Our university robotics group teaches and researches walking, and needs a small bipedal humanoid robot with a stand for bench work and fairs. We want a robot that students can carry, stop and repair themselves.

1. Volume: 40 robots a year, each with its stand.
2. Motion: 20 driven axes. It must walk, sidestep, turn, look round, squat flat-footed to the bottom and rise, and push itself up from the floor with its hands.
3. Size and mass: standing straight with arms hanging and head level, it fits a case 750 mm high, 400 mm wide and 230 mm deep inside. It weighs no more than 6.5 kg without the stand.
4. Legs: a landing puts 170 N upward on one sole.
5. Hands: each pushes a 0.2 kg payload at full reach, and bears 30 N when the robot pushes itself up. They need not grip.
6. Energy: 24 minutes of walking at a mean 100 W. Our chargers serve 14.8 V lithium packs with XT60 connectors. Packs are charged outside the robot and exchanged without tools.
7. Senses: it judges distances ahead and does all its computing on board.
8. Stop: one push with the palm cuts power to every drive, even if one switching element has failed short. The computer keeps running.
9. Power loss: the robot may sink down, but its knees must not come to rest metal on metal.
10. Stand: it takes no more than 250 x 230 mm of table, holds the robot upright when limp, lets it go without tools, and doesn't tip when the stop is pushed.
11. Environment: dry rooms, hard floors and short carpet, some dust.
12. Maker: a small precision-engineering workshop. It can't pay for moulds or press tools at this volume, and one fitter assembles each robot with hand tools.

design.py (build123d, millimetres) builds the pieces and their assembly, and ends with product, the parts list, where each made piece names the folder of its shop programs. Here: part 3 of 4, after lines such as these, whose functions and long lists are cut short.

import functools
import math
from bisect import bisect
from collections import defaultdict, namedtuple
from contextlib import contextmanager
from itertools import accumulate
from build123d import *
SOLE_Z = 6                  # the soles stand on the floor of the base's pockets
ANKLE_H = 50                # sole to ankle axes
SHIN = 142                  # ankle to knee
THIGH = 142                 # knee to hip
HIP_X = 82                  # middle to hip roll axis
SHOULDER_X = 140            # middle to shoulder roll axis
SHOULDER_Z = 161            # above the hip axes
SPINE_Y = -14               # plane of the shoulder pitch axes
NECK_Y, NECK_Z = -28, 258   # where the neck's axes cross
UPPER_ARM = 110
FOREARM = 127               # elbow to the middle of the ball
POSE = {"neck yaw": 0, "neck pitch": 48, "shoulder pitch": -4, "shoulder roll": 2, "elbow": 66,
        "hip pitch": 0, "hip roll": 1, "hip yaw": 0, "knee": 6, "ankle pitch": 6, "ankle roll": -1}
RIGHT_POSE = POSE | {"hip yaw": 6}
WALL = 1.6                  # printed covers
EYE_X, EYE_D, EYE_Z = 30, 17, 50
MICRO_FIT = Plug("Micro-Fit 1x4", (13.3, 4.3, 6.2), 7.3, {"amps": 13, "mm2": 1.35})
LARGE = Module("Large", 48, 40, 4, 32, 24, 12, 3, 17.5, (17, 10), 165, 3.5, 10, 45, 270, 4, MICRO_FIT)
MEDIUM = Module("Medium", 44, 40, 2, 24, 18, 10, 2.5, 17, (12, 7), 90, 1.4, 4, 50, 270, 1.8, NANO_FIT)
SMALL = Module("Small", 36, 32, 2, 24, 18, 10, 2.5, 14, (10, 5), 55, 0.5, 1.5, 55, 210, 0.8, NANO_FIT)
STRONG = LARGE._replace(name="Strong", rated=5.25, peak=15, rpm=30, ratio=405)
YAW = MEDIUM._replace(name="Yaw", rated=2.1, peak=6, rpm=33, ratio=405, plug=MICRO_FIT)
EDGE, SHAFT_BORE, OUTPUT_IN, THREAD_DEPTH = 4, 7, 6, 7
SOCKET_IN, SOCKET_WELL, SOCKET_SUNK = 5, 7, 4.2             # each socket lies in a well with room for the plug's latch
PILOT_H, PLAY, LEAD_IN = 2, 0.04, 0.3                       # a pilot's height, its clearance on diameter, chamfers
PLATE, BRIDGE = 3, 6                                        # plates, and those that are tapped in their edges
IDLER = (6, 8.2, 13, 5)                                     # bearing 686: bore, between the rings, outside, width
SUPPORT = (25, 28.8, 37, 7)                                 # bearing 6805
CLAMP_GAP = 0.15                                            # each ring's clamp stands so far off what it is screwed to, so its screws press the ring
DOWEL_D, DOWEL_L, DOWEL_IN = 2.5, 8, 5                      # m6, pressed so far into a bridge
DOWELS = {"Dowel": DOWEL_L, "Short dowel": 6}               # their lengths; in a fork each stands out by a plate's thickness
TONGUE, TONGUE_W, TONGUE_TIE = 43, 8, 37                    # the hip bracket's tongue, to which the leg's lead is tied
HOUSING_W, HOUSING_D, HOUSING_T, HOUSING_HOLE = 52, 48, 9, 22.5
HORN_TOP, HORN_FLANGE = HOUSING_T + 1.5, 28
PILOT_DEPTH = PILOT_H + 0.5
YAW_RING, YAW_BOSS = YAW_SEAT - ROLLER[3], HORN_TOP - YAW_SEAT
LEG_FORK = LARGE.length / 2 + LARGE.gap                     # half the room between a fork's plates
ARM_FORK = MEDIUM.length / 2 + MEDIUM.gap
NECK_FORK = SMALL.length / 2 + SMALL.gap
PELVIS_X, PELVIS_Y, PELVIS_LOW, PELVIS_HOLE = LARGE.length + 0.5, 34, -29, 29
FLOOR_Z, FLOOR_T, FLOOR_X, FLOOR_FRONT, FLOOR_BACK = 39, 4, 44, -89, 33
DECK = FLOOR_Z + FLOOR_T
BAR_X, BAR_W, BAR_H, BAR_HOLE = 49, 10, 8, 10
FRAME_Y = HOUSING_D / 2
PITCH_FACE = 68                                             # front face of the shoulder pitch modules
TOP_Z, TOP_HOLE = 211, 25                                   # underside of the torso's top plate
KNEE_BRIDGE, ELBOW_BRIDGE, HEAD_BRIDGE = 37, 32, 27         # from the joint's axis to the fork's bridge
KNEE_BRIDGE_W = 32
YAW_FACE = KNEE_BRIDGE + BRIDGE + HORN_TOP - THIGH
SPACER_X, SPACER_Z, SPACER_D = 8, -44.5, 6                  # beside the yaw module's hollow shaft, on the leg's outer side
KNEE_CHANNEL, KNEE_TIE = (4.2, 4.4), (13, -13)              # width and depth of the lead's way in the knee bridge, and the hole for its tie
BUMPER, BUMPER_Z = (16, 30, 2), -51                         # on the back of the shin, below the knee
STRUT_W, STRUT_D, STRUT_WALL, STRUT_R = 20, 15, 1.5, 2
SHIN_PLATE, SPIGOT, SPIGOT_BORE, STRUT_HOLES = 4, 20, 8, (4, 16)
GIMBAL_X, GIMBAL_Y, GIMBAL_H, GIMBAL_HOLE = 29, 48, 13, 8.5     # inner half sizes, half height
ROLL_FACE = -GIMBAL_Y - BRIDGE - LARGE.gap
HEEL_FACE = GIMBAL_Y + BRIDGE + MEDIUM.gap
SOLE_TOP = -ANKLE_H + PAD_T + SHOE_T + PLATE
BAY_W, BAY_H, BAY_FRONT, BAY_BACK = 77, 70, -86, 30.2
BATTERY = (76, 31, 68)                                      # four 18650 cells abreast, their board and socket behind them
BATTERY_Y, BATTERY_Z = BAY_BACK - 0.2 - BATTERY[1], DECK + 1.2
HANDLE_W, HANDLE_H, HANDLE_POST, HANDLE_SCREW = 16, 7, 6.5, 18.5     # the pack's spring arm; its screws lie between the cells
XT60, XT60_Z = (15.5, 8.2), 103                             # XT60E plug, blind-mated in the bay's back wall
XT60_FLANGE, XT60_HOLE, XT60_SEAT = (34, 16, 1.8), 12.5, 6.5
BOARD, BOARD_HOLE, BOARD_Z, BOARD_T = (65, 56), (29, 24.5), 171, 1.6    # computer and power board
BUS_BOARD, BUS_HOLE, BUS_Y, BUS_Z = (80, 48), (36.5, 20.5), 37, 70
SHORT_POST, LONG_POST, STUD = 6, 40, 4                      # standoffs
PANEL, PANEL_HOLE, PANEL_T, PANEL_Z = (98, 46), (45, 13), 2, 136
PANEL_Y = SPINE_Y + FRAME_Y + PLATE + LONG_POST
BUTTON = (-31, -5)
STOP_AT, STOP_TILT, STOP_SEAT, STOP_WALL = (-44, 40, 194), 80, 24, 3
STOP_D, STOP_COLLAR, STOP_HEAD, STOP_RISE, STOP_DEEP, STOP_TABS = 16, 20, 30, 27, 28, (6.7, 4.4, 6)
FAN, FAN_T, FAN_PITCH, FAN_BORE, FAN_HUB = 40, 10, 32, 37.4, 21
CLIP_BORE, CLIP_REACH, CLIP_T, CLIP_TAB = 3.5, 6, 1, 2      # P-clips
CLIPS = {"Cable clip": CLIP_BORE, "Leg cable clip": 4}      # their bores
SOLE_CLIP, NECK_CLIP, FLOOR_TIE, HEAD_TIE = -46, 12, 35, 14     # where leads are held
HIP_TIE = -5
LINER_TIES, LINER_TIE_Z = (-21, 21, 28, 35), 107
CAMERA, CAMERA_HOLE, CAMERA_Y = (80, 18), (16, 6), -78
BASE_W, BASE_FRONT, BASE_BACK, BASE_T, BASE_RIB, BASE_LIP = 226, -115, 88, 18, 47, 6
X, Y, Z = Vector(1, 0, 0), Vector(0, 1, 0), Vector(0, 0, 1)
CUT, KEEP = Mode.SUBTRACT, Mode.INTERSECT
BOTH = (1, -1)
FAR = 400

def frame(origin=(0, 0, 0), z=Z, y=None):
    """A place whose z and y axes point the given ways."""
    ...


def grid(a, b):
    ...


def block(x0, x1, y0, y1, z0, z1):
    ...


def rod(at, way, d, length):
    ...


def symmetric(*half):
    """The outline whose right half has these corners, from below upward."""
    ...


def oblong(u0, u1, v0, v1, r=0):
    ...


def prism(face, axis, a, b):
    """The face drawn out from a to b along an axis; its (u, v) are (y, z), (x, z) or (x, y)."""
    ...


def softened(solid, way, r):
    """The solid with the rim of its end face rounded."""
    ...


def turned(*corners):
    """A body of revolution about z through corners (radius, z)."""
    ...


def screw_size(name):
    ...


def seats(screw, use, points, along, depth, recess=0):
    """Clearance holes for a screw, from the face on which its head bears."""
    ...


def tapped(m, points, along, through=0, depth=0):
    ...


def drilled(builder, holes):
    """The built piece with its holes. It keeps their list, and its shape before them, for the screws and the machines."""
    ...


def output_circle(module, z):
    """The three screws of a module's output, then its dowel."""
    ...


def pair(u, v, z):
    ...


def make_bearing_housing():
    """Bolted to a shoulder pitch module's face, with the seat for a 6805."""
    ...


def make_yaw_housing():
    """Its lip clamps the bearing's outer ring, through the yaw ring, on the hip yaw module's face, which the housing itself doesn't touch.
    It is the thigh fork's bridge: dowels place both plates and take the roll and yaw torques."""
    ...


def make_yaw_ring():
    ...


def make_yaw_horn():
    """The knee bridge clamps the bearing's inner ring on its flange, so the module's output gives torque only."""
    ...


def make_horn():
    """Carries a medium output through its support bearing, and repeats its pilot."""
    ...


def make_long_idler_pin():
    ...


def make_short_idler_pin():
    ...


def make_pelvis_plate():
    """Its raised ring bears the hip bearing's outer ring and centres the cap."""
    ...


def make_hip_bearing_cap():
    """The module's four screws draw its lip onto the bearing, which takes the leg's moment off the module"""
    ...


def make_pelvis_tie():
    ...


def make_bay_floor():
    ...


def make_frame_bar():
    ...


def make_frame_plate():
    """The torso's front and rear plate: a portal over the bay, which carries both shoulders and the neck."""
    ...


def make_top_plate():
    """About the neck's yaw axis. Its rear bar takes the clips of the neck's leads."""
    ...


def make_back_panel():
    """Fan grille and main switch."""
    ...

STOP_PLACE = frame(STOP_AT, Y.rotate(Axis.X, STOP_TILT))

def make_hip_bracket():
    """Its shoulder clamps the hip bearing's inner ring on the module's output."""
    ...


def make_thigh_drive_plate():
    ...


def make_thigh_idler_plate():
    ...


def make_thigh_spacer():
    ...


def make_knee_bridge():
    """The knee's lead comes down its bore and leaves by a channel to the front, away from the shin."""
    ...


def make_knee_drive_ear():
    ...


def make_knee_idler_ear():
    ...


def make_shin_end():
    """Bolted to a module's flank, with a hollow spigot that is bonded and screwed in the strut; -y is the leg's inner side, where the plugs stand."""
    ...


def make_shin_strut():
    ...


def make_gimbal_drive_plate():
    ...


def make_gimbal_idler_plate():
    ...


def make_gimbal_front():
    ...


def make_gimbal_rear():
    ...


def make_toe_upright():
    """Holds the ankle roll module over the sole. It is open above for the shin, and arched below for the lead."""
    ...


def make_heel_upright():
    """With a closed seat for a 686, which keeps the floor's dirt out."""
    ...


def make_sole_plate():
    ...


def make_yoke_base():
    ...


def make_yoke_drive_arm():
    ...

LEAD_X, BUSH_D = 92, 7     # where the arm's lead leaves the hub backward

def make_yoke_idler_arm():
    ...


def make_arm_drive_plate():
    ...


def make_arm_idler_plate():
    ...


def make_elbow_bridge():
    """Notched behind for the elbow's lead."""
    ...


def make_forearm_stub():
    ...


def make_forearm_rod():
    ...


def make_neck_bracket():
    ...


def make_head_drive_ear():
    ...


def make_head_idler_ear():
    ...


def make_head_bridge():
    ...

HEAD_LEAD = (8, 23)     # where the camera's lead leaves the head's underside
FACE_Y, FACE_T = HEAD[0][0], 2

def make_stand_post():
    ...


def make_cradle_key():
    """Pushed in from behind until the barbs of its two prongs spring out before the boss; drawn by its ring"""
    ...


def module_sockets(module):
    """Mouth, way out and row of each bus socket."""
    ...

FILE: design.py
def make_module_case(module):
    a, back, m, seat, socket = module.side / 2, -module.length, module.m, IDLER[2] / 2, module.plug.socket
    section_of = lambda inset: symmetric((a - EDGE, inset - a), (a - inset, EDGE - a), (a - inset, a - EDGE), (a - EDGE, a - inset))
    with BuildPart() as p:
        add(prism(section_of(0), "z", back, 0))
        for z in (-5, back / 2):    # joints between gear cover, motor housing and driver cap
            add(block(-FAR, FAR, -FAR, FAR, z - 0.2, z + 0.2).cut(prism(section_of(0.3), "z", back, 0)), mode=CUT)
        add(turned((0, 0), (module.output / 2 + 0.05, 0), (module.output / 2 + 0.05, -OUTPUT_IN - 0.05), (SHAFT_BORE / 2 + 0.2, -OUTPUT_IN - 0.05), (SHAFT_BORE / 2 + 0.2, back + IDLER[3] + 1),
                   (5.2, back + IDLER[3] + 1), (5.2, back + IDLER[3]), (seat, back + IDLER[3]), (seat, back + LEAD_IN), (seat + LEAD_IN, back), (0, back)), mode=CUT)
        if module is MEDIUM:        # the case's own screws, in pockets of the flank that carries the forearm
            for u, v in grid(a - EDGE - 4, -back / 2 - 2.6):
                add(frame((u, a, back / 2 + v), -Y) * block(-3, 3, -2, 2, 0, 1.5).cut(turned((0.7, 0.3), (1.7, 0.3), (1.7, 2), (0.7, 2))), mode=CUT)
        for at, out, row in module_sockets(module).values():
            for across, deep in ((socket[1], -socket[2]), (SOCKET_WELL, SOCKET_SUNK)):
                add(Plane(origin=at, x_dir=row, z_dir=out) * block(-socket[0] / 2, socket[0] / 2, -across / 2, across / 2, 0, deep), mode=CUT)
    corners = grid(module.corner, module.corner)
    holes = tapped(m, [(*c, 0) for c in corners], -Z, THREAD_DEPTH) + tapped(m, [(*c, back) for c in corners], Z, THREAD_DEPTH)
    for out in {LARGE.side: (Y, -Y), MEDIUM.side: (Y, X, -X), SMALL.side: (-Y,)}[module.side]:
        holes += tapped(m, [out * a + out.cross(Z) * u + Z * (back / 2 + v) for u, v in grid(*module.flank)], -out, THREAD_DEPTH)
    return drilled(p, holes)


def make_module_output(module):
    r, pilot, face, c = module.output / 2, (module.pilot - PLAY) / 2, module.gap, LEAD_IN
    *bolts, dowel = output_circle(module, face)
    pin = (module.m - PLAY) / 2
    with BuildPart() as p:
        add(turned((SHAFT_BORE / 2, -OUTPUT_IN), (r, -OUTPUT_IN), (r, face), (pilot, face), (pilot, face + PILOT_H - c), (pilot - c, face + PILOT_H), (SHAFT_BORE / 2, face + PILOT_H)))
        add(Pos(*dowel) * turned((0, 0), (pin, 0), (pin, PILOT_H - c), (pin - c, PILOT_H), (0, PILOT_H)))
    return drilled(p, tapped(module.m, bolts, -Z, THREAD_DEPTH))


# standard, head diameter, head height and hexagon socket, by thread
SCREWS = {"Cap": ("ISO4762", {2.5: (4.5, 2.5, 2), 3: (5.5, 3, 2.5)}),
          "Button": ("ISO7380", {2.5: (4.7, 1.4, 1.5), 3: (5.7, 1.65, 2), 4: (7.6, 2.2, 2.5)}),
          "Countersunk": ("ISO10642", {2.5: (5.6, 0, 1.5), 3: (6.72, 0, 2), 5: (11.2, 0, 3)}),
          "Pan": ("ISO7045", {3: (5.6, 2.4, 0)}),
          "Tapping": ("TAPPING", {2.2: (4.2, 1.8, 0)})}


def make_screw(name):
    kind, (m, length) = name.split()[0], screw_size(name)
    across, high, key = SCREWS[kind][1][m]
    r, big = m / 2, across / 2
    tip = [(0.2, -length), (r, 0.8 * m - length)] if kind == "Tapping" else [(0.78 * r, -length), (r, 0.11 * m - length)]
    head = {"Cap": [(r, 0), (big, 0), (big, 0.9 * high), (0.9 * big, high)],
            "Button": [(r, 0), (big, 0), (big, 0.2 * high), (0.8 * big, 0.68 * high), (0.45 * big, high)],
            "Countersunk": [(r, r - big), (big, 0)]}.get(kind, [(r, 0), (big, 0), (big, 0.58 * high), (0.66 * big, high)])
    with BuildPart() as p:
        add(turned((0, -length), *tip, *head, (0, high)))
        with BuildSketch(Plane.XY.offset(high)):
            if key:
                RegularPolygon(key / 2, 6, major_radius=False)
            else:
                Rectangle(m, m / 4)
                Rectangle(m / 4, m)
        extrude(amount=-0.42 * m, mode=CUT)
    return p.part


def make_ring(bore, outside, width):
    with BuildPart() as p:
        with BuildSketch():
            Circle(outside / 2)
            Circle(bore / 2, mode=CUT)
        extrude(amount=width)
    return p.part


def make_dowel(length):
    with BuildPart() as p:
        Cylinder(DOWEL_D / 2, length, align=(Align.CENTER, Align.CENTER, Align.MIN))
        chamfer(p.edges().filter_by(GeomType.CIRCLE), 0.25)
    return p.part


def make_nut(m, flats, high):
    with BuildPart() as p:
        with BuildSketch():
            RegularPolygon(flats / 2, 6, major_radius=False)
            Circle(m / 2, mode=CUT)
        extrude(amount=high)
    return p.part


def make_standoff(m, flats, length):
    with BuildPart() as p:
        with BuildSketch():
            RegularPolygon(flats / 2, 6, major_radius=False)
        extrude(amount=length)
        add(rod((0, 0, 0), -Z, m, STUD))
    return drilled(p, tapped(m, [(0, 0, length)], -Z, 1.8 * m))


def make_battery():
    w, d, h = BATTERY
    mouth = Plane.XZ.offset(-d) * Pos(0, XT60_Z - BATTERY_Z)
    with BuildPart() as p:
        add(prism(oblong(-w / 2, w / 2, 0, d, 4), "z", 0, h))
        chamfer(p.edges().group_by(Axis.Z)[0], 1)
        with BuildSketch(mouth):
            Rectangle(XT60[0] + 0.1, XT60[1] + 0.1)
        extrude(amount=8.2, mode=CUT)
        chamfer(p.faces().sort_by(Axis.Y)[-1].inner_wires()[0].edges(), 1)      # the socket's lead-in
    return drilled(p, tapped(3, pair(HANDLE_SCREW, 0, h - HANDLE_H + 1), Y, depth=5.5))


def make_battery_plug():
    with BuildPart() as p:
        add(prism(oblong(-XT60[0] / 2, XT60[0] / 2, -XT60[1] / 2, XT60[1] / 2, 1), "y", -8, 14))
        add(prism(oblong(-XT60_FLANGE[0] / 2, XT60_FLANGE[0] / 2, -XT60_FLANGE[1] / 2, XT60_FLANGE[1] / 2, 4), "y", XT60_SEAT, XT60_SEAT + XT60_FLANGE[2]))
    return drilled(p, seats("Tapping screw 2.2x6.5", "liner", [(s * XT60_HOLE, XT60_SEAT + XT60_FLANGE[2], 0) for s in BOTH], -Y, XT60_FLANGE[2]))


def clip_eye(bore):
    return (0, CLIP_REACH, CLIP_T + bore / 2)

def make_clip(bore):
    eye = Vector(clip_eye(bore)) - 3 * X
    with BuildPart() as p:
        add([prism(symmetric((3, -3, 2.5), (3, CLIP_REACH)), "z", 0, CLIP_TAB), rod(eye, X, bore + 2 * CLIP_T - 0.1, 6)])
        add(rod(eye, X, bore, 6), mode=CUT)
    screws = {"M3": "Button screw M3x5", "M2.5": "Button screw M2.5x6", "long": "Button screw M3x10"}
    return drilled(p, [h for use, screw in screws.items() for h in seats(screw, use, [(0, 0, CLIP_TAB)], -Z, CLIP_TAB)])


def make_bush():
    r = CLIP_BORE / 2
    with BuildPart() as p:
        add(turned((r, -1), (BUSH_D / 2 + 1, -1), (BUSH_D / 2 + 1, 0), (BUSH_D / 2, 0), (BUSH_D / 2, PLATE), (BUSH_D / 2 + 0.3, PLATE), (BUSH_D / 2 - 0.5, PLATE + 1), (r, PLATE + 1)))
    return p.part


LINER_L = MEDIUM.length + HORN_TOP + BRIDGE
YAW_LINER_L = round(MEDIUM.length - IDLER[3] + HORN_TOP + BRIDGE - KNEE_CHANNEL[1])     # through the knee bridge, so the wires bend over PTFE


def make_liner(length):
    """Pushed through horn and hollow shaft, with which it turns; the lead touches no metal."""
    return make_ring(SHAFT_BORE - 1, SHAFT_BORE, length)


HIP_PLUG = 14       # it stands so far out of its socket


def make_hip_plug():
    """The yellow, angled plug of a hip pitch module."""
    wide, high, deep = LARGE.plug.socket
    with BuildPart() as p:
        add(block(0.05 - wide / 2, wide / 2 - 0.05, 0.05 - high / 2, high / 2 - 0.05, 0.2 - deep - SOCKET_SUNK, 0))
        add(softened(prism(oblong(-7.5, 7.5, -4.5, 4.5, 1.5), "z", 0, HIP_PLUG), Z, 1))
    return p.part


# the computer's sockets: place on the board, and size
COMPUTER_SOCKETS = {"supply": (-14, -21, 12.7, 6.1), "serial": (14, -21, 7.9, 4.6), "camera": (0, 21, 7.9, 4.6)}
COMPUTER_MOUTH = BOARD_T + 6


def make_computer():
    with BuildPart() as p:
        add(prism(oblong(-BOARD[0] / 2, BOARD[0] / 2, -BOARD[1] / 2, BOARD[1] / 2, 3), "z", 0, BOARD_T))
        add(block(-15, 15, -12, 12, BOARD_T, 5))
        add([block(x - 0.6, x + 0.6, -12, 12, 5, 13) for x in range(-14, 15, 4)])       # heat sink
        add([block(19, 32, -12, 2, BOARD_T, 8.5), block(-32, -21, -8, 7, BOARD_T, 7.5)])     # USB and HDMI sockets
        for x, y, w, d in COMPUTER_SOCKETS.values():
            add(block(x - w / 2 - 0.8, x + w / 2 + 0.8, y - d / 2 - 0.8, y + d / 2 + 0.8, BOARD_T, COMPUTER_MOUTH))
            add(block(x - w / 2, x + w / 2, y - d / 2, y + d / 2, COMPUTER_MOUTH - 5.2, COMPUTER_MOUTH), mode=CUT)
    return drilled(p, seats("Button screw M2.5x5", "posts", [(*c, BOARD_T) for c in grid(*BOARD_HOLE)], -Z, BOARD_T))


CAMERA_MOUTH = BOARD_T + 4


def make_camera():
    """The lenses look along -z."""
    reach = CAMERA_Y - FACE_Y - 1
    with BuildPart() as p:
        add(prism(oblong(-CAMERA[0] / 2, CAMERA[0] / 2, -CAMERA[1] / 2, CAMERA[1] / 2, 2), "z", 0, BOARD_T))
        add([Pos(s * EYE_X, 0) * turned((0, 0), (7, 0), (7, -reach), (5, -reach), (4, 0.8 - reach), (0, 0.3 - reach)) for s in BOTH])
        add(block(-4.75, 4.75, -3.1, 3.1, BOARD_T, CAMERA_MOUTH))
        add(block(-3.95, 3.95, -2.3, 2.3, CAMERA_MOUTH - 3.2, CAMERA_MOUTH), mode=CUT)
    return drilled(p, seats("Tapping screw 2.2x6.5", "posts", [(*c, BOARD_T) for c in grid(*CAMERA_HOLE)], -Z, BOARD_T))


def make_fan_frame():
    with BuildPart() as p:
        with BuildSketch():
            RectangleRounded(FAN, FAN, 3.4)
            Circle(FAN_BORE / 2, mode=CUT)
            with GridLocations(FAN_PITCH, FAN_PITCH, 2, 2):
                Circle(1.75, mode=CUT)
        extrude(amount=FAN_T)
        add([rod((0, 0, 0), Z, FAN_HUB, 2), rod((0, 0, 0), Z, 6, 8)])
        add([Rot(Z=a) * block(0, FAN_BORE / 2 + 0.5, -1.9, 1.9, 0, 2) for a in (30, 150, 270)])
    return p.part


def make_fan_rotor():
    with BuildPart() as p:
        add(rod((0, 0, 2.1), Z, FAN_HUB, FAN_T - 2.6))
        add([Rot(Z=360 / 7 * k) * Pos(0, 0, 5.8) * Rot(X=40) * block(FAN_HUB / 2 - 1.5, FAN_BORE / 2 - 1, -4.4, 4.4, -0.35, 0.35) for k in range(7)])
        add(rod((0, 0, 0), Z, 6.1, 8.05), mode=CUT)
    return p.part


BUTTON_TABS = 23    # from the panel's face to the ends of the solder tabs


def make_push_button():
    with BuildPart() as p:
        add(turned((0, -18), (5, -18), (5, -12), (6, -12), (6, 0), (7, 0), (7, 0.7), (6.2, 1.5), (4.5, 1.5), (4.5, 1.8), (0, 1.8)))
        add([block(s * 2.25, s * 2.75, -1.1, 1.1, -BUTTON_TABS, -18) for s in BOTH])
    return p.part


STOP_THREAD = 9.5   # from the collar to the contact block


def make_stop_button():
    r, collar, head = STOP_D / 2, STOP_COLLAR / 2, STOP_HEAD / 2
    with BuildPart() as p:
        add(turned((0, -STOP_THREAD), (r, -STOP_THREAD), (r, 0), (collar, 0), (collar, 5, 1.2), (6.5, 5), (6.5, STOP_RISE - 14), (head, STOP_RISE - 14, 1.5), (head, STOP_RISE, 7), (0, STOP_RISE)))
    return p.part


def make_stop_nut():
    with BuildPart() as p:
        with BuildSketch():
            Circle(STOP_COLLAR / 2)
            with PolarLocations(STOP_COLLAR / 2, 12):
                Circle(1, mode=CUT)
            Circle(STOP_D / 2, mode=CUT)
        extrude(amount=-4)
    return p.part


def make_stop_contacts():
    u, v, tab = STOP_TABS
    with BuildPart() as p:
        with BuildSketch(Plane.XY.offset(-STOP_THREAD)):
            RectangleRounded(STOP_COLLAR, STOP_COLLAR, 2)
        extrude(amount=-6)
        add([block(-8.9, 8.9, s * 0.15, s * (2 * v - 0.15), -STOP_DEEP, -STOP_THREAD - 6) for s in BOTH])
        add([block(x - 0.25, x + 0.25, y - 1.4, y + 1.4, -STOP_DEEP - tab, -STOP_DEEP) for x, y in grid(u, v)])
    return p.part


# ---------------------------------------------------------------- the links' frames in the pose
# joint: the link that it sits on, the link that it moves, where, and about which axis; all as on the left side
JOINTS = {"hip pitch": ("torso", "hip", (HIP_X, 0, 0), -X), "hip roll": ("hip", "thigh", (0, 0, 0), -Y), "hip yaw": ("thigh", "knee fork", (0, 0, -THIGH), Z),
          "knee": ("knee fork", "shin", (0, 0, 0), X), "ankle pitch": ("shin", "gimbal", (0, 0, -SHIN), -X), "ankle roll": ("gimbal", "foot", (0, 0, 0), -Y),
          "shoulder pitch": ("torso", "yoke", (SHOULDER_X, SPINE_Y, SHOULDER_Z), -X), "shoulder roll": ("yoke", "upper arm", (0, 0, 0), -Y),
          "elbow": ("upper arm", "forearm", (0, 0, -UPPER_ARM), -X), "neck yaw": ("torso", "neck", (0, NECK_Y, NECK_Z), Z), "neck pitch": ("neck", "head", (0, 0, 0), X)}
SINGLE = ("stand", "torso", "neck", "head", "fan", "neck yaw", "neck pitch")


def link_frames(pose, hip_z):
    links = {"stand": Pos(), "torso": Pos(0, 0, hip_z), "fan": Pos(0, 0, hip_z)}
    for joint, (on, moves, at, axis) in JOINTS.items():
        links[moves] = links[on] * Pos(*at) * Rot(*(axis * pose[joint]))
    return links


HIP_Z = SOLE_Z + ANKLE_H - link_frames(POSE, 0)["foot"].position.Z
LINKS = {1: link_frames(POSE, HIP_Z), -1: link_frames(RIGHT_POSE, HIP_Z)}


def sided(name, side):
    return name if name in SINGLE else f"{'left' if side > 0 else 'right'} {name}"


def point(side, link, p, place=Pos()):
    q = (LINKS[side][link] * place * Pos(*p)).position
    return Vector(side * q.X, q.Y, q.Z)


def heading(side, link, way, place=Pos()):
    return point(side, link, way, place) - point(side, link, (0, 0, 0), place)


def listed(v):
    return [round(c, 4) + 0.0 for c in v]


# ---------------------------------------------------------------- assembly
Copy = namedtuple("Copy", "name piece side link place")


class Build:
    """Keeps each copy's place and body, the joins, the drives and the order, as the robot is put together.
    Places are given as on the left; a piece is symmetric about its own x, so the right limb takes the same one."""

    def __init__(self, shapes):
        self.shapes, self.side = shapes, 1
        self.places, self.bodies = defaultdict(list), defaultdict(list)
        self.order, self.joins, self.drives, self.found = [], [], {}, {}
        self.steps = self.order

    def copy(self, piece, link, place=Pos()):
        s = self.side
        self.places[piece].append(Location(Plane(origin=point(s, link, (0, 0, 0), place), x_dir=heading(s, link, X, place) * s, z_dir=heading(s, link, Z, place))))
        made = Copy(f"{piece}-{len(self.places[piece])}", piece, s, link, place)
        self.bodies["torso" if link == "stand" else sided(link, s)].append(made.name)
        self.found[piece, s] = made
        return made

    def step(self, names, link, *moves):
        """One step; the moves lead from the place outward, in the link's frame."""
        ways = [heading(self.side, link, m) for m in moves]
        how = {"path": [listed(w) for w in ways]} if len(ways) > 1 else {"from": listed(ways[0].normalized()), "travel": round(ways[0].length)} if ways else {}
        self.steps.append({"put": [getattr(n, "name", n) for n in names], **how})

    def put(self, piece, link, place, *moves):
        made = self.copy(piece, link, place)
        self.step([made], link, *moves)
        return made

    def join(self, a, b, how):
        self.joins.append([a.name, b.name, how])

    def fasten(self, held, *uses):
        """Drives the screws of a copy's holes of that use, one step for each direction."""
        batches = defaultdict(list)
        for h in self.shapes[held.piece].holes:
            if h.use in uses:
                h = h._replace(**{k: Vector(held.side * v.X, v.Y, v.Z) for k, v in (("at", h.at), ("along", h.along))})
                batches[tuple(listed(-h.along))].append((h, self.copy(h.screw, held.link, held.place * frame(h.at, -h.along))))
        for way, screws in batches.items():
            out = (held.place * Pos(*way)).position - held.place.position
            self.step([c for _, c in screws], held.link, out * max(screw_size(h.screw)[1] + min(h.recess, 60) + 4 for h, _ in screws))

    def module(self, joint, size, link, place, driven, output, *moves):
        """A servo module: its case on one link, its output on the other."""
        case, shaft = self.copy(f"{size.name} servo case", link, place), self.copy(f"{size.name} servo output", driven, output)
        self.step([case, shaft], link, *moves)
        self.drives[joint, self.side] = (size, case, shaft)
        return case

    def bearing(self, kind, link, place, seat_link, *moves):
        """A bearing's inner ring on that link, and its outer ring on the seat's."""
        links = LINKS[self.side]
        rings = [self.copy(f"{kind} bearing inner ring", link, place), self.copy(f"{kind} bearing outer ring", seat_link, links[seat_link].inverse() * links[link] * place)]
        self.step(rings, link, *moves)
        return rings

    @contextmanager
    def group(self, name, link=None, *moves):
        """Steps that are done aside; with a link, the group is then put in."""
        outer, self.steps = self.steps, []
        yield
        self.order.append({"group": name, "steps": self.steps})
        self.steps = outer
        if link:
            self.step(["@" + name], link, *moves)

    def name(self, what):
        return sided(what, self.side)

    def clip(self, name, link, at, up, toward, screw="M3"):
        """A P-clip and its screw; its eye lies toward that side."""
        self.found[name, self.side] = self.put("Leg cable clip" if link in ("shin", "foot") else "Cable clip", link, frame(at, up, toward), up * 10)
        self.fasten(self.found[name, self.side], screw)

    def dowelled(self, piece, link, place, *moves):
        """A fork's bridge, with the dowels pressed into its ends beforehand."""
        with self.group(f"dowelled {piece.lower()} {len(self.places[piece]) + 1}", link, *moves):
            bridge = self.put(piece, link, place)
            self.press_dowels(bridge)
        return bridge

    def press_dowels(self, held):
        for h in self.shapes[held.piece].holes:
            if h.use == "dowel":
                seat = held.place * frame(h.at + h.along * (DOWELS[h.screw] - PLATE), -h.along)
                self.join(self.put(h.screw, held.link, seat, (seat * Pos(0, 0, 12)).position - seat.position), held, "press")

    def pinned(self, piece, gap, link, seat_link, place, *moves, bush=None):
        """A fork's plate with its idler pin and bearing, and a lead's bush if it has one."""
        thick, out = self.shapes[piece].holes[0].depth, (place * Pos(0, 0, 15)).position - place.position
        with self.group(self.name(piece.lower()) if link not in SINGLE else piece.lower(), link, *moves):
            plate = self.put(piece, link, place)
            self.press_dowels(plate)
            pin = self.put("Long idler pin" if gap == LARGE.gap else "Short idler pin", link, place, -out)
            self.put("Button screw M4x6" if thick == PLATE else "Button screw M4x10", link, place * Pos(0, 0, thick), out)
            self.join(self.bearing("Idler", link, place * Pos(0, 0, -gap - IDLER[3]), seat_link, -out)[0], pin, "press")
            if bush is not None:
                self.join(self.put("Cable bush", link, place * bush, -out), plate, "snap")
        return plate


def shoulder_drive(b):
    """The pitch module with bearing housing, support bearing, horn and the yoke's base."""
    place, output = frame((PITCH_FACE, SPINE_Y, SHOULDER_Z), X), frame((PITCH_FACE - SHOULDER_X, 0, 0), X)
    seat = b.put("Bearing housing", "torso", place * Rot(Z=90))
    inner, outer = b.bearing("Support", "yoke", output * Pos(0, 0, HOUSING_T - SUPPORT[3]), "torso", X * 20)
    b.join(outer, seat, "press")
    with b.group(b.name("shoulder pitch horn"), "torso", X * 20):
        horn = b.put("Horn", "yoke", output)
        b.join(b.put("Dowel", "yoke", output * Pos(*output_circle(MEDIUM, HORN_TOP - DOWEL_IN)[-1]), X * 15), horn, "press")
    b.join(inner, horn, "press")
    b.module("shoulder pitch", MEDIUM, "torso", place, "yoke", output, -X * 20)     # after the pressing of bearing and horn
    b.fasten(seat, "module")
    b.join(b.put("Lead liner", "yoke", output * Pos(0, 0, -MEDIUM.length), X * 60), horn, "press")
    b.fasten(b.dowelled("Yoke base", "yoke", output * Pos(0, 0, HORN_TOP), X * 20), "output")


def yaw_drive(b):
    """The hip yaw module with housing, crossed roller bearing, horn and the knee's bridge."""
    place, output = frame((0, 0, YAW_FACE), -Z, -Y), frame((0, 0, YAW_FACE + THIGH), -Z)
    seat = b.put("Yaw housing", "thigh", place)
    b.press_dowels(seat)
    b.bearing("Roller", "knee fork", output * Pos(0, 0, YAW_RING), "thigh", Z * 20)
    with b.group(b.name("hip yaw horn"), "thigh", Z * 20):
        horn = b.put("Yaw horn", "knee fork", output)
        b.join(b.put("Dowel", "knee fork", output * Pos(*output_circle(MEDIUM, MEDIUM.gap + PILOT_DEPTH)[-1]), -Z * 15), horn, "press")
    b.put("Yaw ring", "thigh", place, Z * 10)
    b.module("hip yaw", YAW, "thigh", place, "knee fork", output, Z * 20)
    b.fasten(horn, "output")
    b.fasten(seat, "module")
    b.join(b.put("Yaw liner", "knee fork", output * Pos(0, 0, IDLER[3] - MEDIUM.length), -Z * 50), horn, "press")
    b.fasten(b.dowelled("Knee bridge", "knee fork", output * Pos(0, 0, HORN_TOP), -Z * 20), "horn")


def bolt_in(b, piece):
    """A module is drawn against a cross bracket's placing lugs; then shims fill the gap at the other two."""
    bracket = b.found[piece, b.side]
    b.fasten(bracket, "module")
    for h in b.shapes[piece].holes:
        if h.use == "shimmed":
            seat = bracket.place * frame((b.side * (h.at.X - PLATE), h.at.Y, h.at.Z), h.along * b.side)
            b.put("Shim ring", bracket.link, seat, (bracket.place * Pos(0, h.at.Y, 0)).position - bracket.place.position)
    b.fasten(bracket, "shimmed")


def build_foot(b):
    face = frame((0, ROLL_FACE, 0), Y)
    upright = b.put("Toe upright", "foot", face)
    b.module("ankle roll", LARGE, "foot", face, "gimbal", face, -Y * 30)
    b.fasten(upright, "module")
    b.fasten(b.dowelled("Gimbal front", "gimbal", face * Pos(0, 0, LARGE.gap), Y * 20), "output")
    with b.group(b.name("sole"), "foot", -Z * 20):
        sole = b.put("Sole plate", "foot", Pos(0, 0, SOLE_TOP - PLATE))
        b.clip("Sole clip", "foot", (0, SOLE_CLIP, SOLE_TOP), Z, X)
    b.fasten(sole, "toe")
    with b.group(b.name("heel"), "foot", Z * 70):
        b.put("Heel upright", "foot", frame((0, HEEL_FACE, 0), Y))
        b.pinned("Gimbal rear", MEDIUM.gap, "gimbal", "foot", frame((0, GIMBAL_Y + BRIDGE, 0), -Y), -Y * 20)
    b.fasten(sole, "heel")


def build_shin(b):
    a, half = LARGE.side / 2, LARGE.length / 2
    strut = b.put("Shin strut", "shin", frame((0, 0, a + SHIN_PLATE - SHIN), Z, X))
    upper = b.put("Shin end", "shin", frame((0, 0, -a), -Z, X), Z * 30)
    lower = b.put("Shin end", "shin", frame((0, 0, a - SHIN), Z, X), -Z * 30)
    b.join(upper, strut, "glue")       # epoxy, cured in a jig that keeps the two ends parallel
    b.join(lower, strut, "glue")
    b.fasten(strut, "ends")
    b.clip("Knee clip", "shin", (-STRUT_W / 2, 0, -a - SHIN_PLATE - STRUT_HOLES[0]), -X, -Z, "long")
    b.join(b.put("Knee bumper", "shin", frame((0, STRUT_D / 2, BUMPER_Z), Y), Y * 10), strut, "glue")
    b.module("knee", STRONG, "shin", frame((half, 0, 0), X), "knee fork", frame((half, 0, 0), X), Z * 20)
    b.fasten(upper, "module")
    b.module("ankle pitch", LARGE, "shin", frame((half, 0, -SHIN), X, -Z), "gimbal", frame((half, 0, 0), X), -Z * 20)
    b.fasten(lower, "module")
    b.clip("Ankle clip", "shin", (-LARGE.flank[1], -LARGE.flank[0], -SHIN - a), -Z, Y)
    b.clip("Heel clip", "shin", (-LARGE.flank[1], LARGE.flank[0], -SHIN - a), -Z, -X)
    b.fasten(b.put("Knee cap", "shin", Pos(), -Y * 60), "module")


def build_leg(b):
    """From the hip roll module down to the sole."""
    yaw_drive(b)
    front = b.put("Thigh drive plate", "thigh", frame((0, -LEG_FORK, 0), -Y), -Y * 20)
    b.fasten(front, "housing")
    b.put("Thigh spacer", "thigh", frame((SPACER_X, 0, SPACER_Z), Y), Y * 60)
    b.fasten(front, b.name("spacer"))
    face = frame((0, -LARGE.length / 2, 0), -Y)
    b.module("hip roll", STRONG, "hip", face, "thigh", face, Y * 60)
    b.fasten(front, "output")
    b.fasten(b.pinned("Thigh idler plate", LARGE.gap, "thigh", "hip", frame((0, LEG_FORK, 0), Y), Y * 25), "housing", b.name("spacer"))
    with b.group(b.name("shin"), "knee fork", X * 70):
        build_shin(b)
        ear = b.put("Knee drive ear", "knee fork", frame((LEG_FORK, 0, 0), X), X * 20)
        b.fasten(ear, "output")
    b.fasten(ear, "bridge")
    b.fasten(b.pinned("Knee idler ear", LARGE.gap, "knee fork", "shin", frame((-LEG_FORK, 0, 0), -X), -X * 25), "bridge")
    side_plate = b.put("Gimbal drive plate", "gimbal", frame((LEG_FORK, 0, 0), X), X * 20)
    b.fasten(side_plate, "output")
    with b.group(b.name("foot"), "gimbal", -X * 4, -Z * 70):
        build_foot(b)
    b.fasten(side_plate, "ends")
    b.fasten(b.pinned("Gimbal idler plate", LARGE.gap, "gimbal", "shin", frame((-LEG_FORK, 0, 0), -X), -X * 30), "ends")
    b.fasten(b.put("Ankle cover", "gimbal", frame((-GIMBAL_X - PLATE, 0, 0), -X), -X * 10), "plate")
    toe = b.put("Toe cap", "foot", Pos(), -Y * 200)
    b.fasten(toe, "sole")
    b.join(b.put("Sole pad", "foot", Pos(0, 0, -ANKLE_H), -Z * 10), toe, "glue")
    b.fasten(b.put("Right knee cover", "knee fork", Pos(), -X * b.side * 50), "ear")
    b.fasten(b.put("Left knee cover", "knee fork", Pos(), X * b.side * 50), "ear", "seam")


def build_arm(b):
    """From the shoulder roll module down to the ball."""
    half, elbow = MEDIUM.length / 2, (0, 0, -UPPER_ARM)
    face = frame((0, -half, 0), -Y)
    b.module("shoulder roll", MEDIUM, "upper arm", face, "yoke", frame((0, -half, 0), -Y, X))
    outer = b.put("Arm drive plate", "upper arm", Pos(*elbow) * frame((ARM_FORK, 0, 0), X), X * 20)
    b.fasten(outer, "module")
    b.put("Elbow bridge", "upper arm", Pos(0, 0, ELBOW_BRIDGE - UPPER_ARM), -X * 60)
    b.fasten(outer, "bridge")
    with b.group(b.name("forearm"), "forearm", -X * 60):
        b.module("elbow", MEDIUM, "forearm", frame((half, 0, 0), X, -Z), "upper arm", Pos(*elbow) * frame((half, 0, 0), X))
        b.clip("Elbow clip", "forearm", (-MEDIUM.flank[1], MEDIUM.side / 2, -MEDIUM.flank[0]), Y, -X, "M2.5")
        root = frame((0, 0, -MEDIUM.side / 2), -Z, X)
        stub = b.put("Forearm stub", "forearm", root, -Z * 20)
        b.fasten(stub, "module")
        tube = b.put("Forearm rod", "forearm", root * Pos(0, 0, PLATE), -Z * 30)
        b.join(tube, stub, "glue")
        b.fasten(b.put("Forearm socket", "forearm", root, -Z * 125), "stub")
        b.fasten(b.put("Hand ball", "forearm", root * Pos(0, 0, FOREARM - MEDIUM.side / 2), -Z * 35), "rod")
    b.fasten(outer, "output")
    b.fasten(b.pinned("Arm idler plate", MEDIUM.gap, "upper arm", "forearm", Pos(*elbow) * frame((-ARM_FORK, 0, 0), -X), -X * 20), "module", "bridge")
    b.fasten(b.put("Shoulder cap", "upper arm", frame(y=X), Z * 70), "plate")
    cover = b.put("Inner arm cover", "upper arm", frame(y=X), -X * 40)
    b.fasten(cover, "plate")
    b.fasten(b.put("Outer arm cover", "upper arm", frame(y=X), X * 60), "plate", "seam")
    b.fasten(cover, "seam")


def build_pelvis(b):
    tie = b.put("Pelvis tie", "torso", Pos(0, 0, PELVIS_LOW - PLATE))
    for b.side in BOTH:
        with b.group(b.name("pelvis half"), "torso", Z * 40):
            plate = b.put("Pelvis plate", "torso", frame((PELVIS_X, 0, 0), X))
            output = frame((PELVIS_X - HIP_X, 0, 0), X, Z * b.side)      # each bracket's tongue points backward
            b.module("hip pitch", LARGE, "torso", frame((PELVIS_X, 0, 0), X, Y), "hip", output, -X * 30)
            b.bearing("Roller", "hip", output * Pos(0, 0, LARGE.gap), "torso", X * 20)
            cap = b.put("Hip bearing cap", "torso", plate.place * Pos(0, 0, PLATE + CLAMP_GAP), X * 20)
            b.fasten(b.put("Hip bracket", "hip", output * Pos(0, 0, LARGE.gap + CLAMP_GAP), X * 20), "output")
            b.fasten(cap, "module")     # last, so that the module is fixed where the bearing's axis has put it
    b.side = 1
    b.fasten(tie, "pelvis")
    b.fasten(b.put("Bay floor", "torso", Pos(0, 0, FLOOR_Z), Z * 20), "pelvis")
    for s in BOTH:
        b.fasten(b.put("Frame bar", "torso", Pos(s * BAR_X, SPINE_Y, DECK + BAR_H / 2), Z * 20), "floor")


FRONT_FRAME, REAR_FRAME = frame((0, SPINE_Y - FRAME_Y, 0), -Y), frame((0, SPINE_Y + FRAME_Y, 0), Y)


def build_torso(b):
    rear = b.put("Frame plate", "torso", REAR_FRAME, Z * 30)
    b.fasten(rear, "bars")
    for b.side in BOTH:
        with b.group(b.name("shoulder drive"), "torso", -Y * 60):
            shoulder_drive(b)
            b.clip("Shoulder clip", "torso", (PITCH_FACE - MEDIUM.length / 2 - MEDIUM.flank[1], SPINE_Y - MEDIUM.flank[0], SHOULDER_Z + MEDIUM.side / 2), Z, -X, "M2.5")
    b.side = 1
    b.fasten(rear, "shoulders")
    with b.group("neck drive", "torso", Z * 60):
        top = b.put("Top plate", "torso", Pos(0, NECK_Y, TOP_Z))
        b.module("neck yaw", SMALL, "torso", frame((0, NECK_Y, TOP_Z), Z, -Y), "neck", Pos(0, 0, TOP_Z - NECK_Z), -Z * 20)
        b.fasten(top, "module")
        b.fasten(b.put("Neck bracket", "neck", Pos(0, 0, TOP_Z + SMALL.gap - NECK_Z), Z * 20), "output")
        for name, s in (("Camera clip", 1), ("Neck clip", -1)):
            b.clip(name, "torso", (s * NECK_CLIP, SPINE_Y + FRAME_Y, TOP_Z + BRIDGE / 2), Y, -s * X)
        for b.side in BOTH:
            b.clip("Arm clip", "torso", (SMALL.corner, NECK_Y + SMALL.corner, TOP_Z - SMALL.length), -Z, -X, "M2.5")
        b.side = 1
    b.fasten(rear, "neck")
    b.fasten(b.put("Frame plate", "torso", FRONT_FRAME, -Y * 70), "bars", "shoulders", "neck")
    with b.group("bay", "torso", -Y * 150):
        liner = b.put("Bay liner", "torso", Pos())
        b.fasten(b.put("Battery plug", "torso", Pos(0, BAY_BACK, XT60_Z), Y * 30), "liner")
    b.fasten(liner, "frame")


def build_electrics(b):
    for plate, board, out in ((FRONT_FRAME, "Computer", -Y), (REAR_FRAME, "Power board", Y)):
        b.step([b.copy("Short standoff", "torso", plate * Pos(x, BOARD_Z + z, PLATE)) for x, z in grid(*BOARD_HOLE)], "torso", out * 15)
        b.fasten(b.put(board, "torso", plate * Pos(0, BOARD_Z, PLATE + SHORT_POST), out * 30), "posts")
    b.fasten(b.put("Bus board", "torso", frame((0, BUS_Y, BUS_Z), Y), Y * 30), "posts")
    b.step([b.copy("Long standoff", "torso", REAR_FRAME * Pos(x, PANEL_Z + z, PLATE)) for x, z in grid(*PANEL_HOLE)], "torso", Y * 15)
    for b.side in BOTH:
        plug = b.put("Hip plug", "torso", frame((PELVIS_X - LARGE.length + SOCKET_IN, -LARGE.side / 2, -LARGE.plug.x), -Y, X), -Y * 30)
        b.join(plug, b.drives["hip pitch", b.side][1], "press")       # it latches in its socket
    b.side = 1


def build_back_panel(b):
    seat = frame((0, PANEL_Y, PANEL_Z), Y)
    with b.group("back panel", "torso", Y * 50):
        panel = b.put("Back panel", "torso", seat)
        b.put("Main switch", "torso", seat * Pos(*BUTTON, PANEL_T), Y * 35)
        b.put("Switch nut", "torso", seat * Pos(*BUTTON, -3), -Y * 30)
        fan = frame((0, PANEL_Y, PANEL_Z), -Y)
        b.step([b.copy("Fan frame", "torso", fan), b.copy("Fan rotor", "fan", fan)], "torso", -Y * 35)
        b.fasten(panel, "fan")
        b.step([b.copy("Nut M3", "torso", fan * Pos(*c, FAN_T)) for c in grid(FAN_PITCH / 2, FAN_PITCH / 2)], "torso", -Y * 15)
    b.fasten(panel, "posts")


def build_neck(b):
    face = frame((SMALL.length / 2, 0, 0), X)
    with b.group("head fork", "neck", Z * 40):
        b.module("neck pitch", SMALL, "neck", frame((SMALL.length / 2, 0, 0), X, -Y), "head", face)
        b.clip("Nape clip", "neck", (SMALL.flank[1], SMALL.side / 2, -SMALL.flank[0]), Y, -X, "M2.5")
        ear = b.put("Head drive ear", "head", frame((NECK_FORK, 0, 0), X), X * 15)
        b.fasten(ear, "output")
        b.dowelled("Head bridge", "head", Pos(0, 0, HEAD_BRIDGE), -X * 45)
        b.fasten(ear, "bridge")
        b.fasten(b.pinned("Head idler ear", SMALL.gap, "head", "neck", frame((-NECK_FORK, 0, 0), -X), -X * 20), "bridge")
    bolt_in(b, "Neck bracket")


def build_head(b):
    lower = b.put("Lower head shell", "head", Pos(), Z * 30)
    b.fasten(lower, "bridge")
    with b.group("face", "head", -Y * 30):
        bezel = b.put("Head bezel", "head", Pos())
        b.fasten(b.put("Camera", "head", frame((0, CAMERA_Y, EYE_Z), Y), Y * 30), "posts")
        b.join(b.put("Face plate", "head", frame((0, FACE_Y + FACE_T, 0), -Y), -Y * 10), bezel, "glue")
    b.fasten(lower, "bezel")
    b.fasten(b.put("Upper head shell", "head", Pos(), Z * 50), "seam")
    b.fasten(lower, "seam")


def build_stand(b):
    base = b.put("Stand base", "stand", Pos())
    b.fasten(b.put("Post foot", "stand", Pos(0, 0, BASE_T), Z * 20), "base")
    b.put("Stand post", "stand", Pos(0, 0, BASE_T), Z * 70)
    b.fasten(base, "post")
    b.fasten(b.put("Cradle", "stand", Pos(), Z * 70), "post", "side")


def build_robot(shapes):
    b = Build(shapes)
    with b.group("stand", "stand"):
        build_stand(b)
    with b.group("pelvis", "torso", Z * 30):
        build_pelvis(b)
    b.join(b.found["Pelvis tie", 1], b.found["Cradle", 1], "rests")
    b.join(b.put("Cradle key", "torso", Pos(0, 0, PELVIS_LOW), Y * 80), b.found["Cradle", 1], "snap")
    for b.side in BOTH:
        with b.group(b.name("leg"), "hip", X * 90):
            build_leg(b)
        bolt_in(b, "Hip bracket")
        for half in ("Lower hip cover", "Upper hip cover"):
            b.fasten(b.put(half, "hip", frame(y=X), X * 70), "module")
        b.fasten(b.put("Front thigh cover" if b.side > 0 else "Right front thigh cover", "thigh", Pos(), -Y * 130), "plate")
        b.fasten(b.put("Rear thigh cover" if b.side > 0 else "Right rear thigh cover", "thigh", Pos(), Y * 100), "plate")
    b.side = 1
    build_torso(b)
    build_electrics(b)
    for b.side in BOTH:
        with b.group(b.name("arm"), "yoke", -Y * 120):
            build_arm(b)
            front = b.put("Yoke drive arm", "yoke", frame((0, -ARM_FORK, 0), -Y, X), -Y * 15)
            b.fasten(front, "output")
        b.fasten(front, "base")
        b.fasten(b.pinned("Yoke idler arm", MEDIUM.gap, "yoke", "upper arm", frame((0, ARM_FORK, 0), Y, X), Y * 25, bush=Pos(0, LEAD_X - SHOULDER_X)), "base")
        for half, up in (("Right-hand hub cover", Z * b.side), ("Left-hand hub cover", -Z * b.side)):
            b.fasten(b.put(half, "yoke", frame((-SHOULDER_X, 0, 0), X, up), up * 45), "base")
        b.fasten(b.put("Front yoke cover", "yoke", frame((0, -ARM_FORK, 0), -Y, X), -Y * 30), "arm")
        b.fasten(b.put("Rear yoke cover", "yoke", frame((0, ARM_FORK, 0), Y, X), Y * 30), "arm")
    b.side = 1
    build_neck(b)
    build_back_panel(b)
    with b.group("back", "torso", Y * 120):
        back, out = b.put("Rear shell", "torso", Pos()), STOP_PLACE.z_axis.direction
        b.put("Stop button", "torso", STOP_PLACE, out * 20)
        b.put("Stop nut", "torso", STOP_PLACE * Pos(0, 0, -STOP_WALL), -out * 70)
        b.put("Stop contacts", "torso", STOP_PLACE, -out * 70)
    b.fasten(back, "frame")
    b.fasten(b.put("Front shell", "torso", Pos(), -Y * 160), "frame", "seam")
    b.fasten(back, "seam")
    build_head(b)
    with b.group("pack", "torso", -Y * 170):
        b.put("Battery", "torso", Pos(0, BATTERY_Y, BATTERY_Z))
        handle = b.put("Pack handle", "torso", Pos(), -Y * 20)
        b.fasten(handle, "pack")
        b.fasten(b.put("Bay catch", "torso", Pos(), Z * 20), "handle")
    b.join(handle, b.found["Bay liner", 1], "snap")
    return b


VOLTS, LOGIC_AMPS = 14.8, 0.75
# A chain's slow fuse lies under what its PTFE wire (AWG18 11.7 A, AWG22 6.6) and its contacts bear without end, and with every module at
# rated torque runs at under two thirds: a leg takes 6.2 A then, and 10 in a landing; an arm 1.9, and 2.9 in a push-up. Hip, arm and neck
# bear all their modules' peaks at once. A leg's would be 17.8 A, so the bus board measures its current and shares out 11 A among its drivers
Chain = namedtuple("Chain", "modules fuse wire")
CHAINS = {"leg": Chain((STRONG, YAW, STRONG, LARGE, LARGE), 10, "AWG18 PTFE flex"), "hip": Chain((LARGE,), 5, "AWG22 PTFE flex"),
          "arm": Chain((MEDIUM,) * 3, 5, "AWG22 PTFE flex"), "neck": Chain((SMALL,) * 2, 2, "AWG26 silicone")}
MAIN_WIRE = "AWG12 PTFE flex"                   # 21 A, behind the 20 A fuse


def chain_amps(chain, first=0):
    """At rated torque."""
    return round(sum(m.amps * m.rated / m.peak for m in CHAINS[chain].modules[first:]), 2)


def chain_nets(chain, side):
    """Supply, ground and the CAN pair: each leg has a line with its hip, and arms and neck share the third."""
    line = "UPPER" if chain in ("arm", "neck") else "LEFT" if side > 0 else "RIGHT"
    return [sided(chain, side).upper().replace(" ", "_"), "GND", f"{line}_CANH", f"{line}_CANL"]


# Root mean square: the legs carry the body in turn, so each chain is at rated torque half the time at most
RAIL_AMPS = round(sum(chain_amps(chain) * (1 if chain in SINGLE else 2) for chain in CHAINS) / math.sqrt(2), 2)

def harnesses(b):
    """One lead from each unit to the next. A lead is its stations in turn: ends, holds, points, and free lengths between them."""
    leads, side = [], 1
    name_of = lambda piece: (b.found.get((piece, side)) or b.found[piece, 1]).name

    def via(link, *points):
        return [listed(point(side, link, p)) for p in points]

    def socket(joint, which, **words):
        size, case, _ = b.drives[joint, side]
        at, out, row = module_sockets(size)[which]
        flip = lambda v: Vector(v.X * side, v.Y, v.Z)
        return {"on": case.name, "by": size.plug.name, "at": listed(point(side, case.link, at, case.place)), "out": listed(heading(side, case.link, out, case.place)),
                "row": listed(heading(side, case.link, flip(row), case.place)), "keyed": "label", **size.plug.rating, **words}

    def end(piece, by, at, out, row=X, **words):
        unit = b.found.get((piece, side)) or b.found[piece, 1]
        return {"on": unit.name, "by": by, "at": listed(point(unit.side, unit.link, at, unit.place)), "out": listed(heading(unit.side, unit.link, out, unit.place)),
                "row": listed(heading(unit.side, unit.link, row, unit.place)), "keyed": "label", **words}

    def board(piece, ref):
        return {"board": name_of(piece), "ref": ref, "keyed": f"label {ref}"}

    def tie(copy, link, at, along):
        return {"tie": copy, "at": listed(point(side, link, at)), "along": listed(heading(side, link, along))}

    def clip(name, at=None, along=X, **words):
        unit = b.found[name, side]
        at = at or clip_eye(CLIPS[unit.piece])
        return {"by": unit.name, "at": listed(point(side, unit.link, at, unit.place)), "along": listed(heading(side, unit.link, along, unit.place)), **words}

    def liner_tie(k, d):
        return tie(name_of("Bay liner"), "torso", (side * LINER_TIES[k], BAY_BACK + WALL + 4.2 + d / 2, LINER_TIE_Z), Z)

    def lead(name, after, cores, cover, *stations, dressed=(), bare=()):
        """dressed: the stretches, counted from 0, that are bent by hand; bare: those without the cover."""
        ends, holds, runs = {"a": stations[0], "b": stations[-1]}, {}, [["a"]]
        for station in stations[1:-1]:
            if isinstance(station, dict):
                holds[hold := f"hold {len(holds) + 1}"] = station
                runs[-1].append(hold)
                runs.append([hold])
            else:
                runs[-1].append(station)
        runs[-1].append("b")
        runs = [{"via": run} | ({"dressed": True} if k in dressed else {}) | ({"cover": cover} if cover and k not in bare else {}) for k, run in enumerate(runs)]
        leads.append({"name": name.capitalize(), "after": after, "ends": ends, "holds": holds, "runs": runs, **cores})

    def wires(*rows):
        return {"wires": [[net, f"a.{pin}", f"b.{pin}", size, amps] for pin, (net, size, amps) in enumerate(rows, 1)]}

    def cable(kind, d, *rows):
        return {"cables": [{"kind": kind, "d": d, "from": "a", "to": "b", "cores": [[net, str(pin), str(pin), colour, amps] for pin, (net, colour, amps) in enumerate(rows, 1)]}]}

    def supply(net, wire, amps):
        return [(net, f"{wire} red", amps), ("GND", f"{wire} black", amps)]

    def signals(*nets):
        return [(net, f"AWG28 silicone {colour}", 0.05) for net, colour in zip(nets, ("white", "blue", "green", "black"))]

    def bus(chain, first=0, colour="black", pair="AWG26 PTFE flex twisted pair"):
        """Supply and ground for the modules from that one on, and the CAN pair."""
        plus, ground, high, low = chain_nets(chain, side)
        return wires(*[(net, f"{CHAINS[chain].wire} {colour}", chain_amps(chain, first)) for net in (plus, ground)], (high, f"{pair} grey", 0.05), (low, f"{pair} black", 0.05))

    floor = name_of("Bay floor")
    for side, (leg, hip, arm, arm_tie) in zip(BOTH, (("J2", "J3", "J6", 2), ("J5", "J4", "J8", 0))):
        lead(sided("hip pitch lead", side), name_of("Hip plug"), bus("hip", colour="grey"), "grey sleeve",
             board("Bus board", hip), 104, *via("torso", (9, 57, 48), (12, 46, 35), (19, 20, 35)), tie(floor, "torso", (19, -20, FLOOR_Z - 2.3), -Y),
             80, *via("torso", (24, -38, 30), (31, -39, 12), (27, -35, -3)),
             end("Hip plug", LARGE.plug.name, (0, 4.5, HIP_PLUG - 5), Y) | {"on": b.drives["hip pitch", side][1].name, "drawn": name_of("Hip plug")})
        lead(sided("hip roll lead", side), name_of("Hip plug"), bus("leg"), "braid",
             board("Bus board", leg) | MICRO_FIT.rating, 54, *via("torso", (22, 60, 48), (22, 48, 38)), tie(floor, "torso", (FLOOR_TIE, FLOOR_BACK + 6.5, FLOOR_Z - 2.3), X),
             155, *via("torso", (54, 50, 34), (58, 78, 20), (59, 76, -8)), tie(name_of("Hip bracket"), "hip", (2 - LARGE.side / 2, TONGUE_TIE, 0), -Y), 13.5, socket("hip roll", "back -"))
        cover, spacer, fork = name_of("Lower hip cover"), name_of("Thigh spacer"), "@" + sided("knee idler ear", side)
        lead(sided("hip yaw lead", side), b.drives["hip roll", side][1].name, bus("leg", 1), "braid",
             socket("hip roll", "flank -"), 21, tie(cover, "hip", (HIP_TIE, 0, -32.6), -Y) | {"after": cover},
             67, *via("thigh", (-4, -11, -33), (3, -18, -37), (11, -11, -41)), tie(spacer, "thigh", (SPACER_X + 3.6, 7, SPACER_Z + 3.6), Y),
             53, *via("thigh", (8, 19, -39.5), (-10, 18, -38), (-16, 8, -37.5)), socket("hip yaw", "back -"), dressed=[2])
        # The knee's lead twists in the yaw module's lined shaft and bends beside the knee's idler ear, so it turns with the shin and is never between it and the thigh
        gap, high, low = LARGE.gap / 2 - LEG_FORK, KNEE_BRIDGE + KNEE_CHANNEL[1] / 2, KNEE_BRIDGE - 2.2
        lead(sided("knee lead", side), spacer, bus("leg", 2), "braid",
             socket("hip yaw", "flank -", fitted_in_place=True), 36, *via("thigh", (-7, 34, -53), (1.5, 34, -45)), tie(spacer, "thigh", (SPACER_X - 5.2, 14, SPACER_Z - 0.5), -Y),
             100, *via("thigh", (0.5, 3, -48), (0, 0, -56), (0, 0, -96)), *via("knee fork", (0, -7, high), (-0.5, -16, high), (-4, -19.5, low + 2)),
             tie(name_of("Knee bridge"), "knee fork", (-KNEE_TIE[0], -KNEE_BRIDGE_W / 2 - 1.5, low + 0.5), -X),
             48, *via("knee fork", (gap, -10, low), (gap, 14, low), (gap - 0.5, 20, low)), tie(name_of("Knee idler ear"), "knee fork", (gap - 2, 19.8, 28), -Z) | {"after": fork},
             106, *via("knee fork", (-24, 15, 2), (-24, 2, -13)), *via("shin", (-23, -15, -23), (-19, -15, -36)), clip("Knee clip", along=-X, after=fork),
             15, socket("knee", "flank +", after=fork), dressed=[0], bare=[1, 2])
        lead(sided("ankle pitch lead", side), name_of("Knee cap"), bus("leg", 3), "braid",
             socket("knee", "flank -"), 44, tie(name_of("Shin strut"), "shin", (-STRUT_W / 2 - 2.2, -4.5, -SHIN / 2), -Z), 43.8, socket("ankle pitch", "flank +"))
        lead(sided("ankle roll lead", side), "@" + sided("foot", side), bus("leg", 4), "braid",
             socket("ankle pitch", "flank -"), 89, *via("shin", (-16, 12, 35 - SHIN), (-16, 26.5, 33 - SHIN), (-16, 26.5, -20 - SHIN)), clip("Heel clip"),
             33, *via("shin", (-19, -3, -SHIN - 27)), clip("Ankle clip"),
             94, *via("foot", (8, -4, -31), (21, -10, -37), (14, -30, -40)), clip("Sole clip"),
             58, *via("foot", (7, -85, -40)), socket("ankle roll", "flank -"), dressed=[0, 1])
        lead(sided("shoulder pitch lead", side), name_of("Hip plug"), bus("arm"), "twisted",
             board("Bus board", arm), 42, *via("torso", (20 + 7 * side, 56, 96)), liner_tie(arm_tie, 2.5),
             72, *via("torso", (18, 28, 123), (18, 11, 126), (26, -3, 126)), socket("shoulder pitch", "flank +"))
        # In the lined shaft the wires lie loose: 150 degrees in its 64 mm are 2340 a metre, of the 3100 that they bear
        fork = "@" + sided("yoke idler arm", side)
        lead(sided("shoulder roll lead", side), "@neck drive", bus("arm", 1, pair="AWG26 silicone"), "twisted",
             socket("shoulder pitch", "back -", fitted_in_place=True), 36, *via("torso", (14, SPINE_Y - 17, SHOULDER_Z + 6)), clip("Arm clip"),
             130, *via("torso", (8, SPINE_Y + 10, SHOULDER_Z + 8), (14, SPINE_Y + 2, SHOULDER_Z), (28, SPINE_Y, SHOULDER_Z), (82, SPINE_Y, SHOULDER_Z)),
             *via("yoke", (LEAD_X - SHOULDER_X, 10, 0)), clip("Cable bush", at=(0, 0, PLATE / 2), along=Z, after=fork),
             82, *via("yoke", (-44, 34, 0), (-30, 36, 1), (-6, 37, -3), (11, 36, -2)), socket("shoulder roll", "back +", after=fork), bare=[1])
        lead(sided("elbow lead", side), "@" + sided("arm idler plate", side), bus("arm", 2), "braid",
             socket("shoulder roll", "flank -"), 33, tie(name_of("Arm idler plate"), "upper arm", (2 - ARM_FORK, 12, -52), -Z),
             138, *via("upper arm", (-9, 14, -72), (-10, 32, -92), (-12, 34, -122)), clip("Elbow clip"),
             44, *via("forearm", (-18, 24, -23), (-28, 20, -16), (-29, 17, -4)), socket("elbow", "back -"), dressed=[2])
    wired = "Long standoff-1"
    lead("computer supply lead", wired, wires(*supply("+5V", "AWG22 silicone", 1.6), *signals("SDA", "SCL")), "twisted",
         board("Power board", "J3"), 105, *via("torso", (16, 38, 201), (14, 22, 205), (15, 8, 201), (34, 2, 190)), clip("Shoulder clip"),
         88, *via("torso", (38, -42, 186), (37, -60, 178), (20, -67, 156)), end("Computer", "JST XH 4", (*COMPUTER_SOCKETS["supply"][:2], COMPUTER_MOUTH), Z))
    side = 1
    lead("neck yaw lead", "Frame plate-2", bus("neck"), "twisted",
         board("Bus board", "J7") | {"after": wired}, 44, *via("torso", (15, 56, 96)), liner_tie(1, 2.5) | {"after": wired},
         112, *via("torso", (12, 27, 122), (6, 11, 127), (6, 1, 140), (7, 2, 174)), socket("neck yaw", "flank -"))
    lead("neck pitch lead", "Frame plate-2", bus("neck", 1, "grey"), "grey braid",
         socket("neck yaw", "flank +"), 44, *via("torso", (-7, 7, 190)), clip("Neck clip"),
         90, *via("neck", (-8, 42, -22), (-8, 42, 0), (-4, 31, 9)), clip("Nape clip", after="@head fork"),
         33, *via("neck", (-6, 25, -22), (-11, 29, -13)), socket("neck pitch", "flank -", after="@head fork"), dressed=[2])
    usb = cable("4x0.05 screened USB 2.0 robot cable", 2.3, ("VBUS", "red", 0.2), ("D-", "white", 0.02), ("D+", "green", 0.02), ("GND", "black", 0.2), ("SCREEN", "grey", 0))
    lead("camera lead", "@face", usb, "grey braid",
         end("Computer", "JST GH 5", (*COMPUTER_SOCKETS["camera"][:2], COMPUTER_MOUTH), Z, after="@head fork"), 80, *via("torso", (12, -66, 193), (37, -58, 190), (39, -42, 187)),
         clip("Shoulder clip", after="@head fork"), 72, *via("torso", (30, -6, 187), (12, 8, 196)), clip("Camera clip", after="@head fork"),
         172, *via("neck", (4, 40, -20), (2, 44, 5), (4, 28, 26)), *via("head", (*HEAD_LEAD, 32), (10, 17, 44)),
         tie(name_of("Lower head shell"), "head", (HEAD_TIE, -4, HEAD_BRIDGE + BRIDGE + 8.6), -Y),
         72, end("Camera", "JST GH 5", (0, 0, CAMERA_MOUTH), Z))
    lead("battery lead", wired, wires(*supply("VBAT", MAIN_WIRE, RAIL_AMPS + LOGIC_AMPS)), None,
         board("Power board", "J1"), 53, *via("torso", (3, 36, 140)), end("Battery plug", "XT60", (0, 11.5, XT60[1] / 2), Z) | {"on": name_of("Battery"), "drawn": name_of("Battery plug")})
    lead("servo rail lead", wired, wires(*supply("VSERVO", MAIN_WIRE, RAIL_AMPS)[::-1]), None,
         board("Power board", "J2"), 65, *via("torso", (-18, 33, 140), (-25, 41, 112)), board("Bus board", "J1"))
    lead("serial lead", wired, wires(*supply("+5V", "AWG28 silicone", 0.2), *signals("RX", "TX", "RESET")), "twisted",
         board("Bus board", "J9"), 48, *via("torso", (35, 51, 80), (35, 45, 95)), liner_tie(3, 2.2),
         145, *via("torso", (24, 27, 119), (12, 11, 124), (12, -40, 125), (13, -60, 130), (14, -66, 143)), end("Computer", "JST GH 5", (*COMPUTER_SOCKETS["serial"][:2], COMPUTER_MOUTH), Z))
    lead("fan lead", wired, wires(*supply("FAN", "AWG28 silicone", 0.18)), "twisted",
         board("Power board", "J4"), 75, *via("torso", (-24, 39, 184), (-8, 44, 182)), end("Fan frame", "lead", (-10, FAN / 2, FAN_T / 2), Y))
    lead("main switch lead", wired, wires(*signals("MAIN", "GND")), "twisted",
         board("Power board", "J6"), 64, *via("torso", (36, 48, 166), (36, 46, 148)), end("Main switch", "solder", (0, 1.1, 1.5 - BUTTON_TABS), Y, pitch=5))
    u, v, tab = STOP_TABS
    tabs = {str(pin): listed(point(1, "torso", (*c, 1.5 - STOP_DEEP - tab), STOP_PLACE)) for pin, c in enumerate(((u, v), (-u, v), (-u, -v), (u, -v)), 1)}
    lead("stop button lead", wired, wires(*signals("STOP2", "MAIN", "MAIN", "STOP1")), "twisted",
         board("Power board", "J5"), 110, *via("torso", (-30, 44, 158), (-52, 40, 155), (-57, 22, 156)), end("Stop contacts", "solder", (0, 0, 1.5 - STOP_DEEP - tab), -Y, pins=tabs))
    return leads


# ---------------------------------------------------------------- the pieces, by material and finish
ALUMINIUM, BLACK = "aluminium 6061-T6", "#2c2c2e paint"
MADE = {
    (ALUMINIUM, "aluminium"): {
        "Bearing housing": make_bearing_housing, "Horn": make_horn, "Pelvis plate": make_pelvis_plate, "Pelvis tie": make_pelvis_tie, "Bay floor": make_bay_floor,
        "Yaw housing": make_yaw_housing, "Yaw ring": make_yaw_ring, "Yaw horn": make_yaw_horn, "Hip bearing cap": make_hip_bearing_cap,
        "Frame bar": make_frame_bar, "Frame plate": make_frame_plate, "Top plate": make_top_plate, "Hip bracket": make_hip_bracket,
        "Thigh drive plate": make_thigh_drive_plate, "Thigh idler plate": make_thigh_idler_plate, "Thigh spacer": make_thigh_spacer,
        "Knee bridge": make_knee_bridge, "Knee drive ear": make_knee_drive_ear, "Knee idler ear": make_knee_idler_ear,
        "Gimbal drive plate": make_gimbal_drive_plate, "Gimbal idler plate": make_gimbal_idler_plate, "Gimbal front": make_gimbal_front, "Gimbal rear": make_gimbal_rear,
        "Toe upright": make_toe_upright, "Heel upright": make_heel_upright, "Sole plate": make_sole_plate,
        "Yoke base": make_yoke_base, "Yoke drive arm": make_yoke_drive_arm, "Yoke idler arm": make_yoke_idler_arm,
        "Arm drive plate": make_arm_drive_plate, "Arm idler plate": make_arm_idler_plate, "Elbow bridge": make_elbow_bridge, "Forearm stub": make_forearm_stub,
        "Neck bracket": make_neck_bracket, "Head drive ear": make_head_drive_ear, "Head idler ear": make_head_idler_ear, "Head bridge": make_head_bridge},
    (ALUMINIUM, "#1e1e20 anodised"): {"Shin strut": make_shin_strut, "Shin end": make_shin_end, "Forearm rod": make_forearm_rod, "Back panel": make_back_panel},
    ("aluminium 6063-T6", "#1e1e20 anodised"): {"Stand post": make_stand_post},
    ("stainless steel 303", "stainless steel"): {"Long idler pin": make_long_idler_pin, "Short idler pin": make_short_idler_pin},
    ("stainless steel 304", "stainless steel"): {"Cradle key": make_cradle_key},
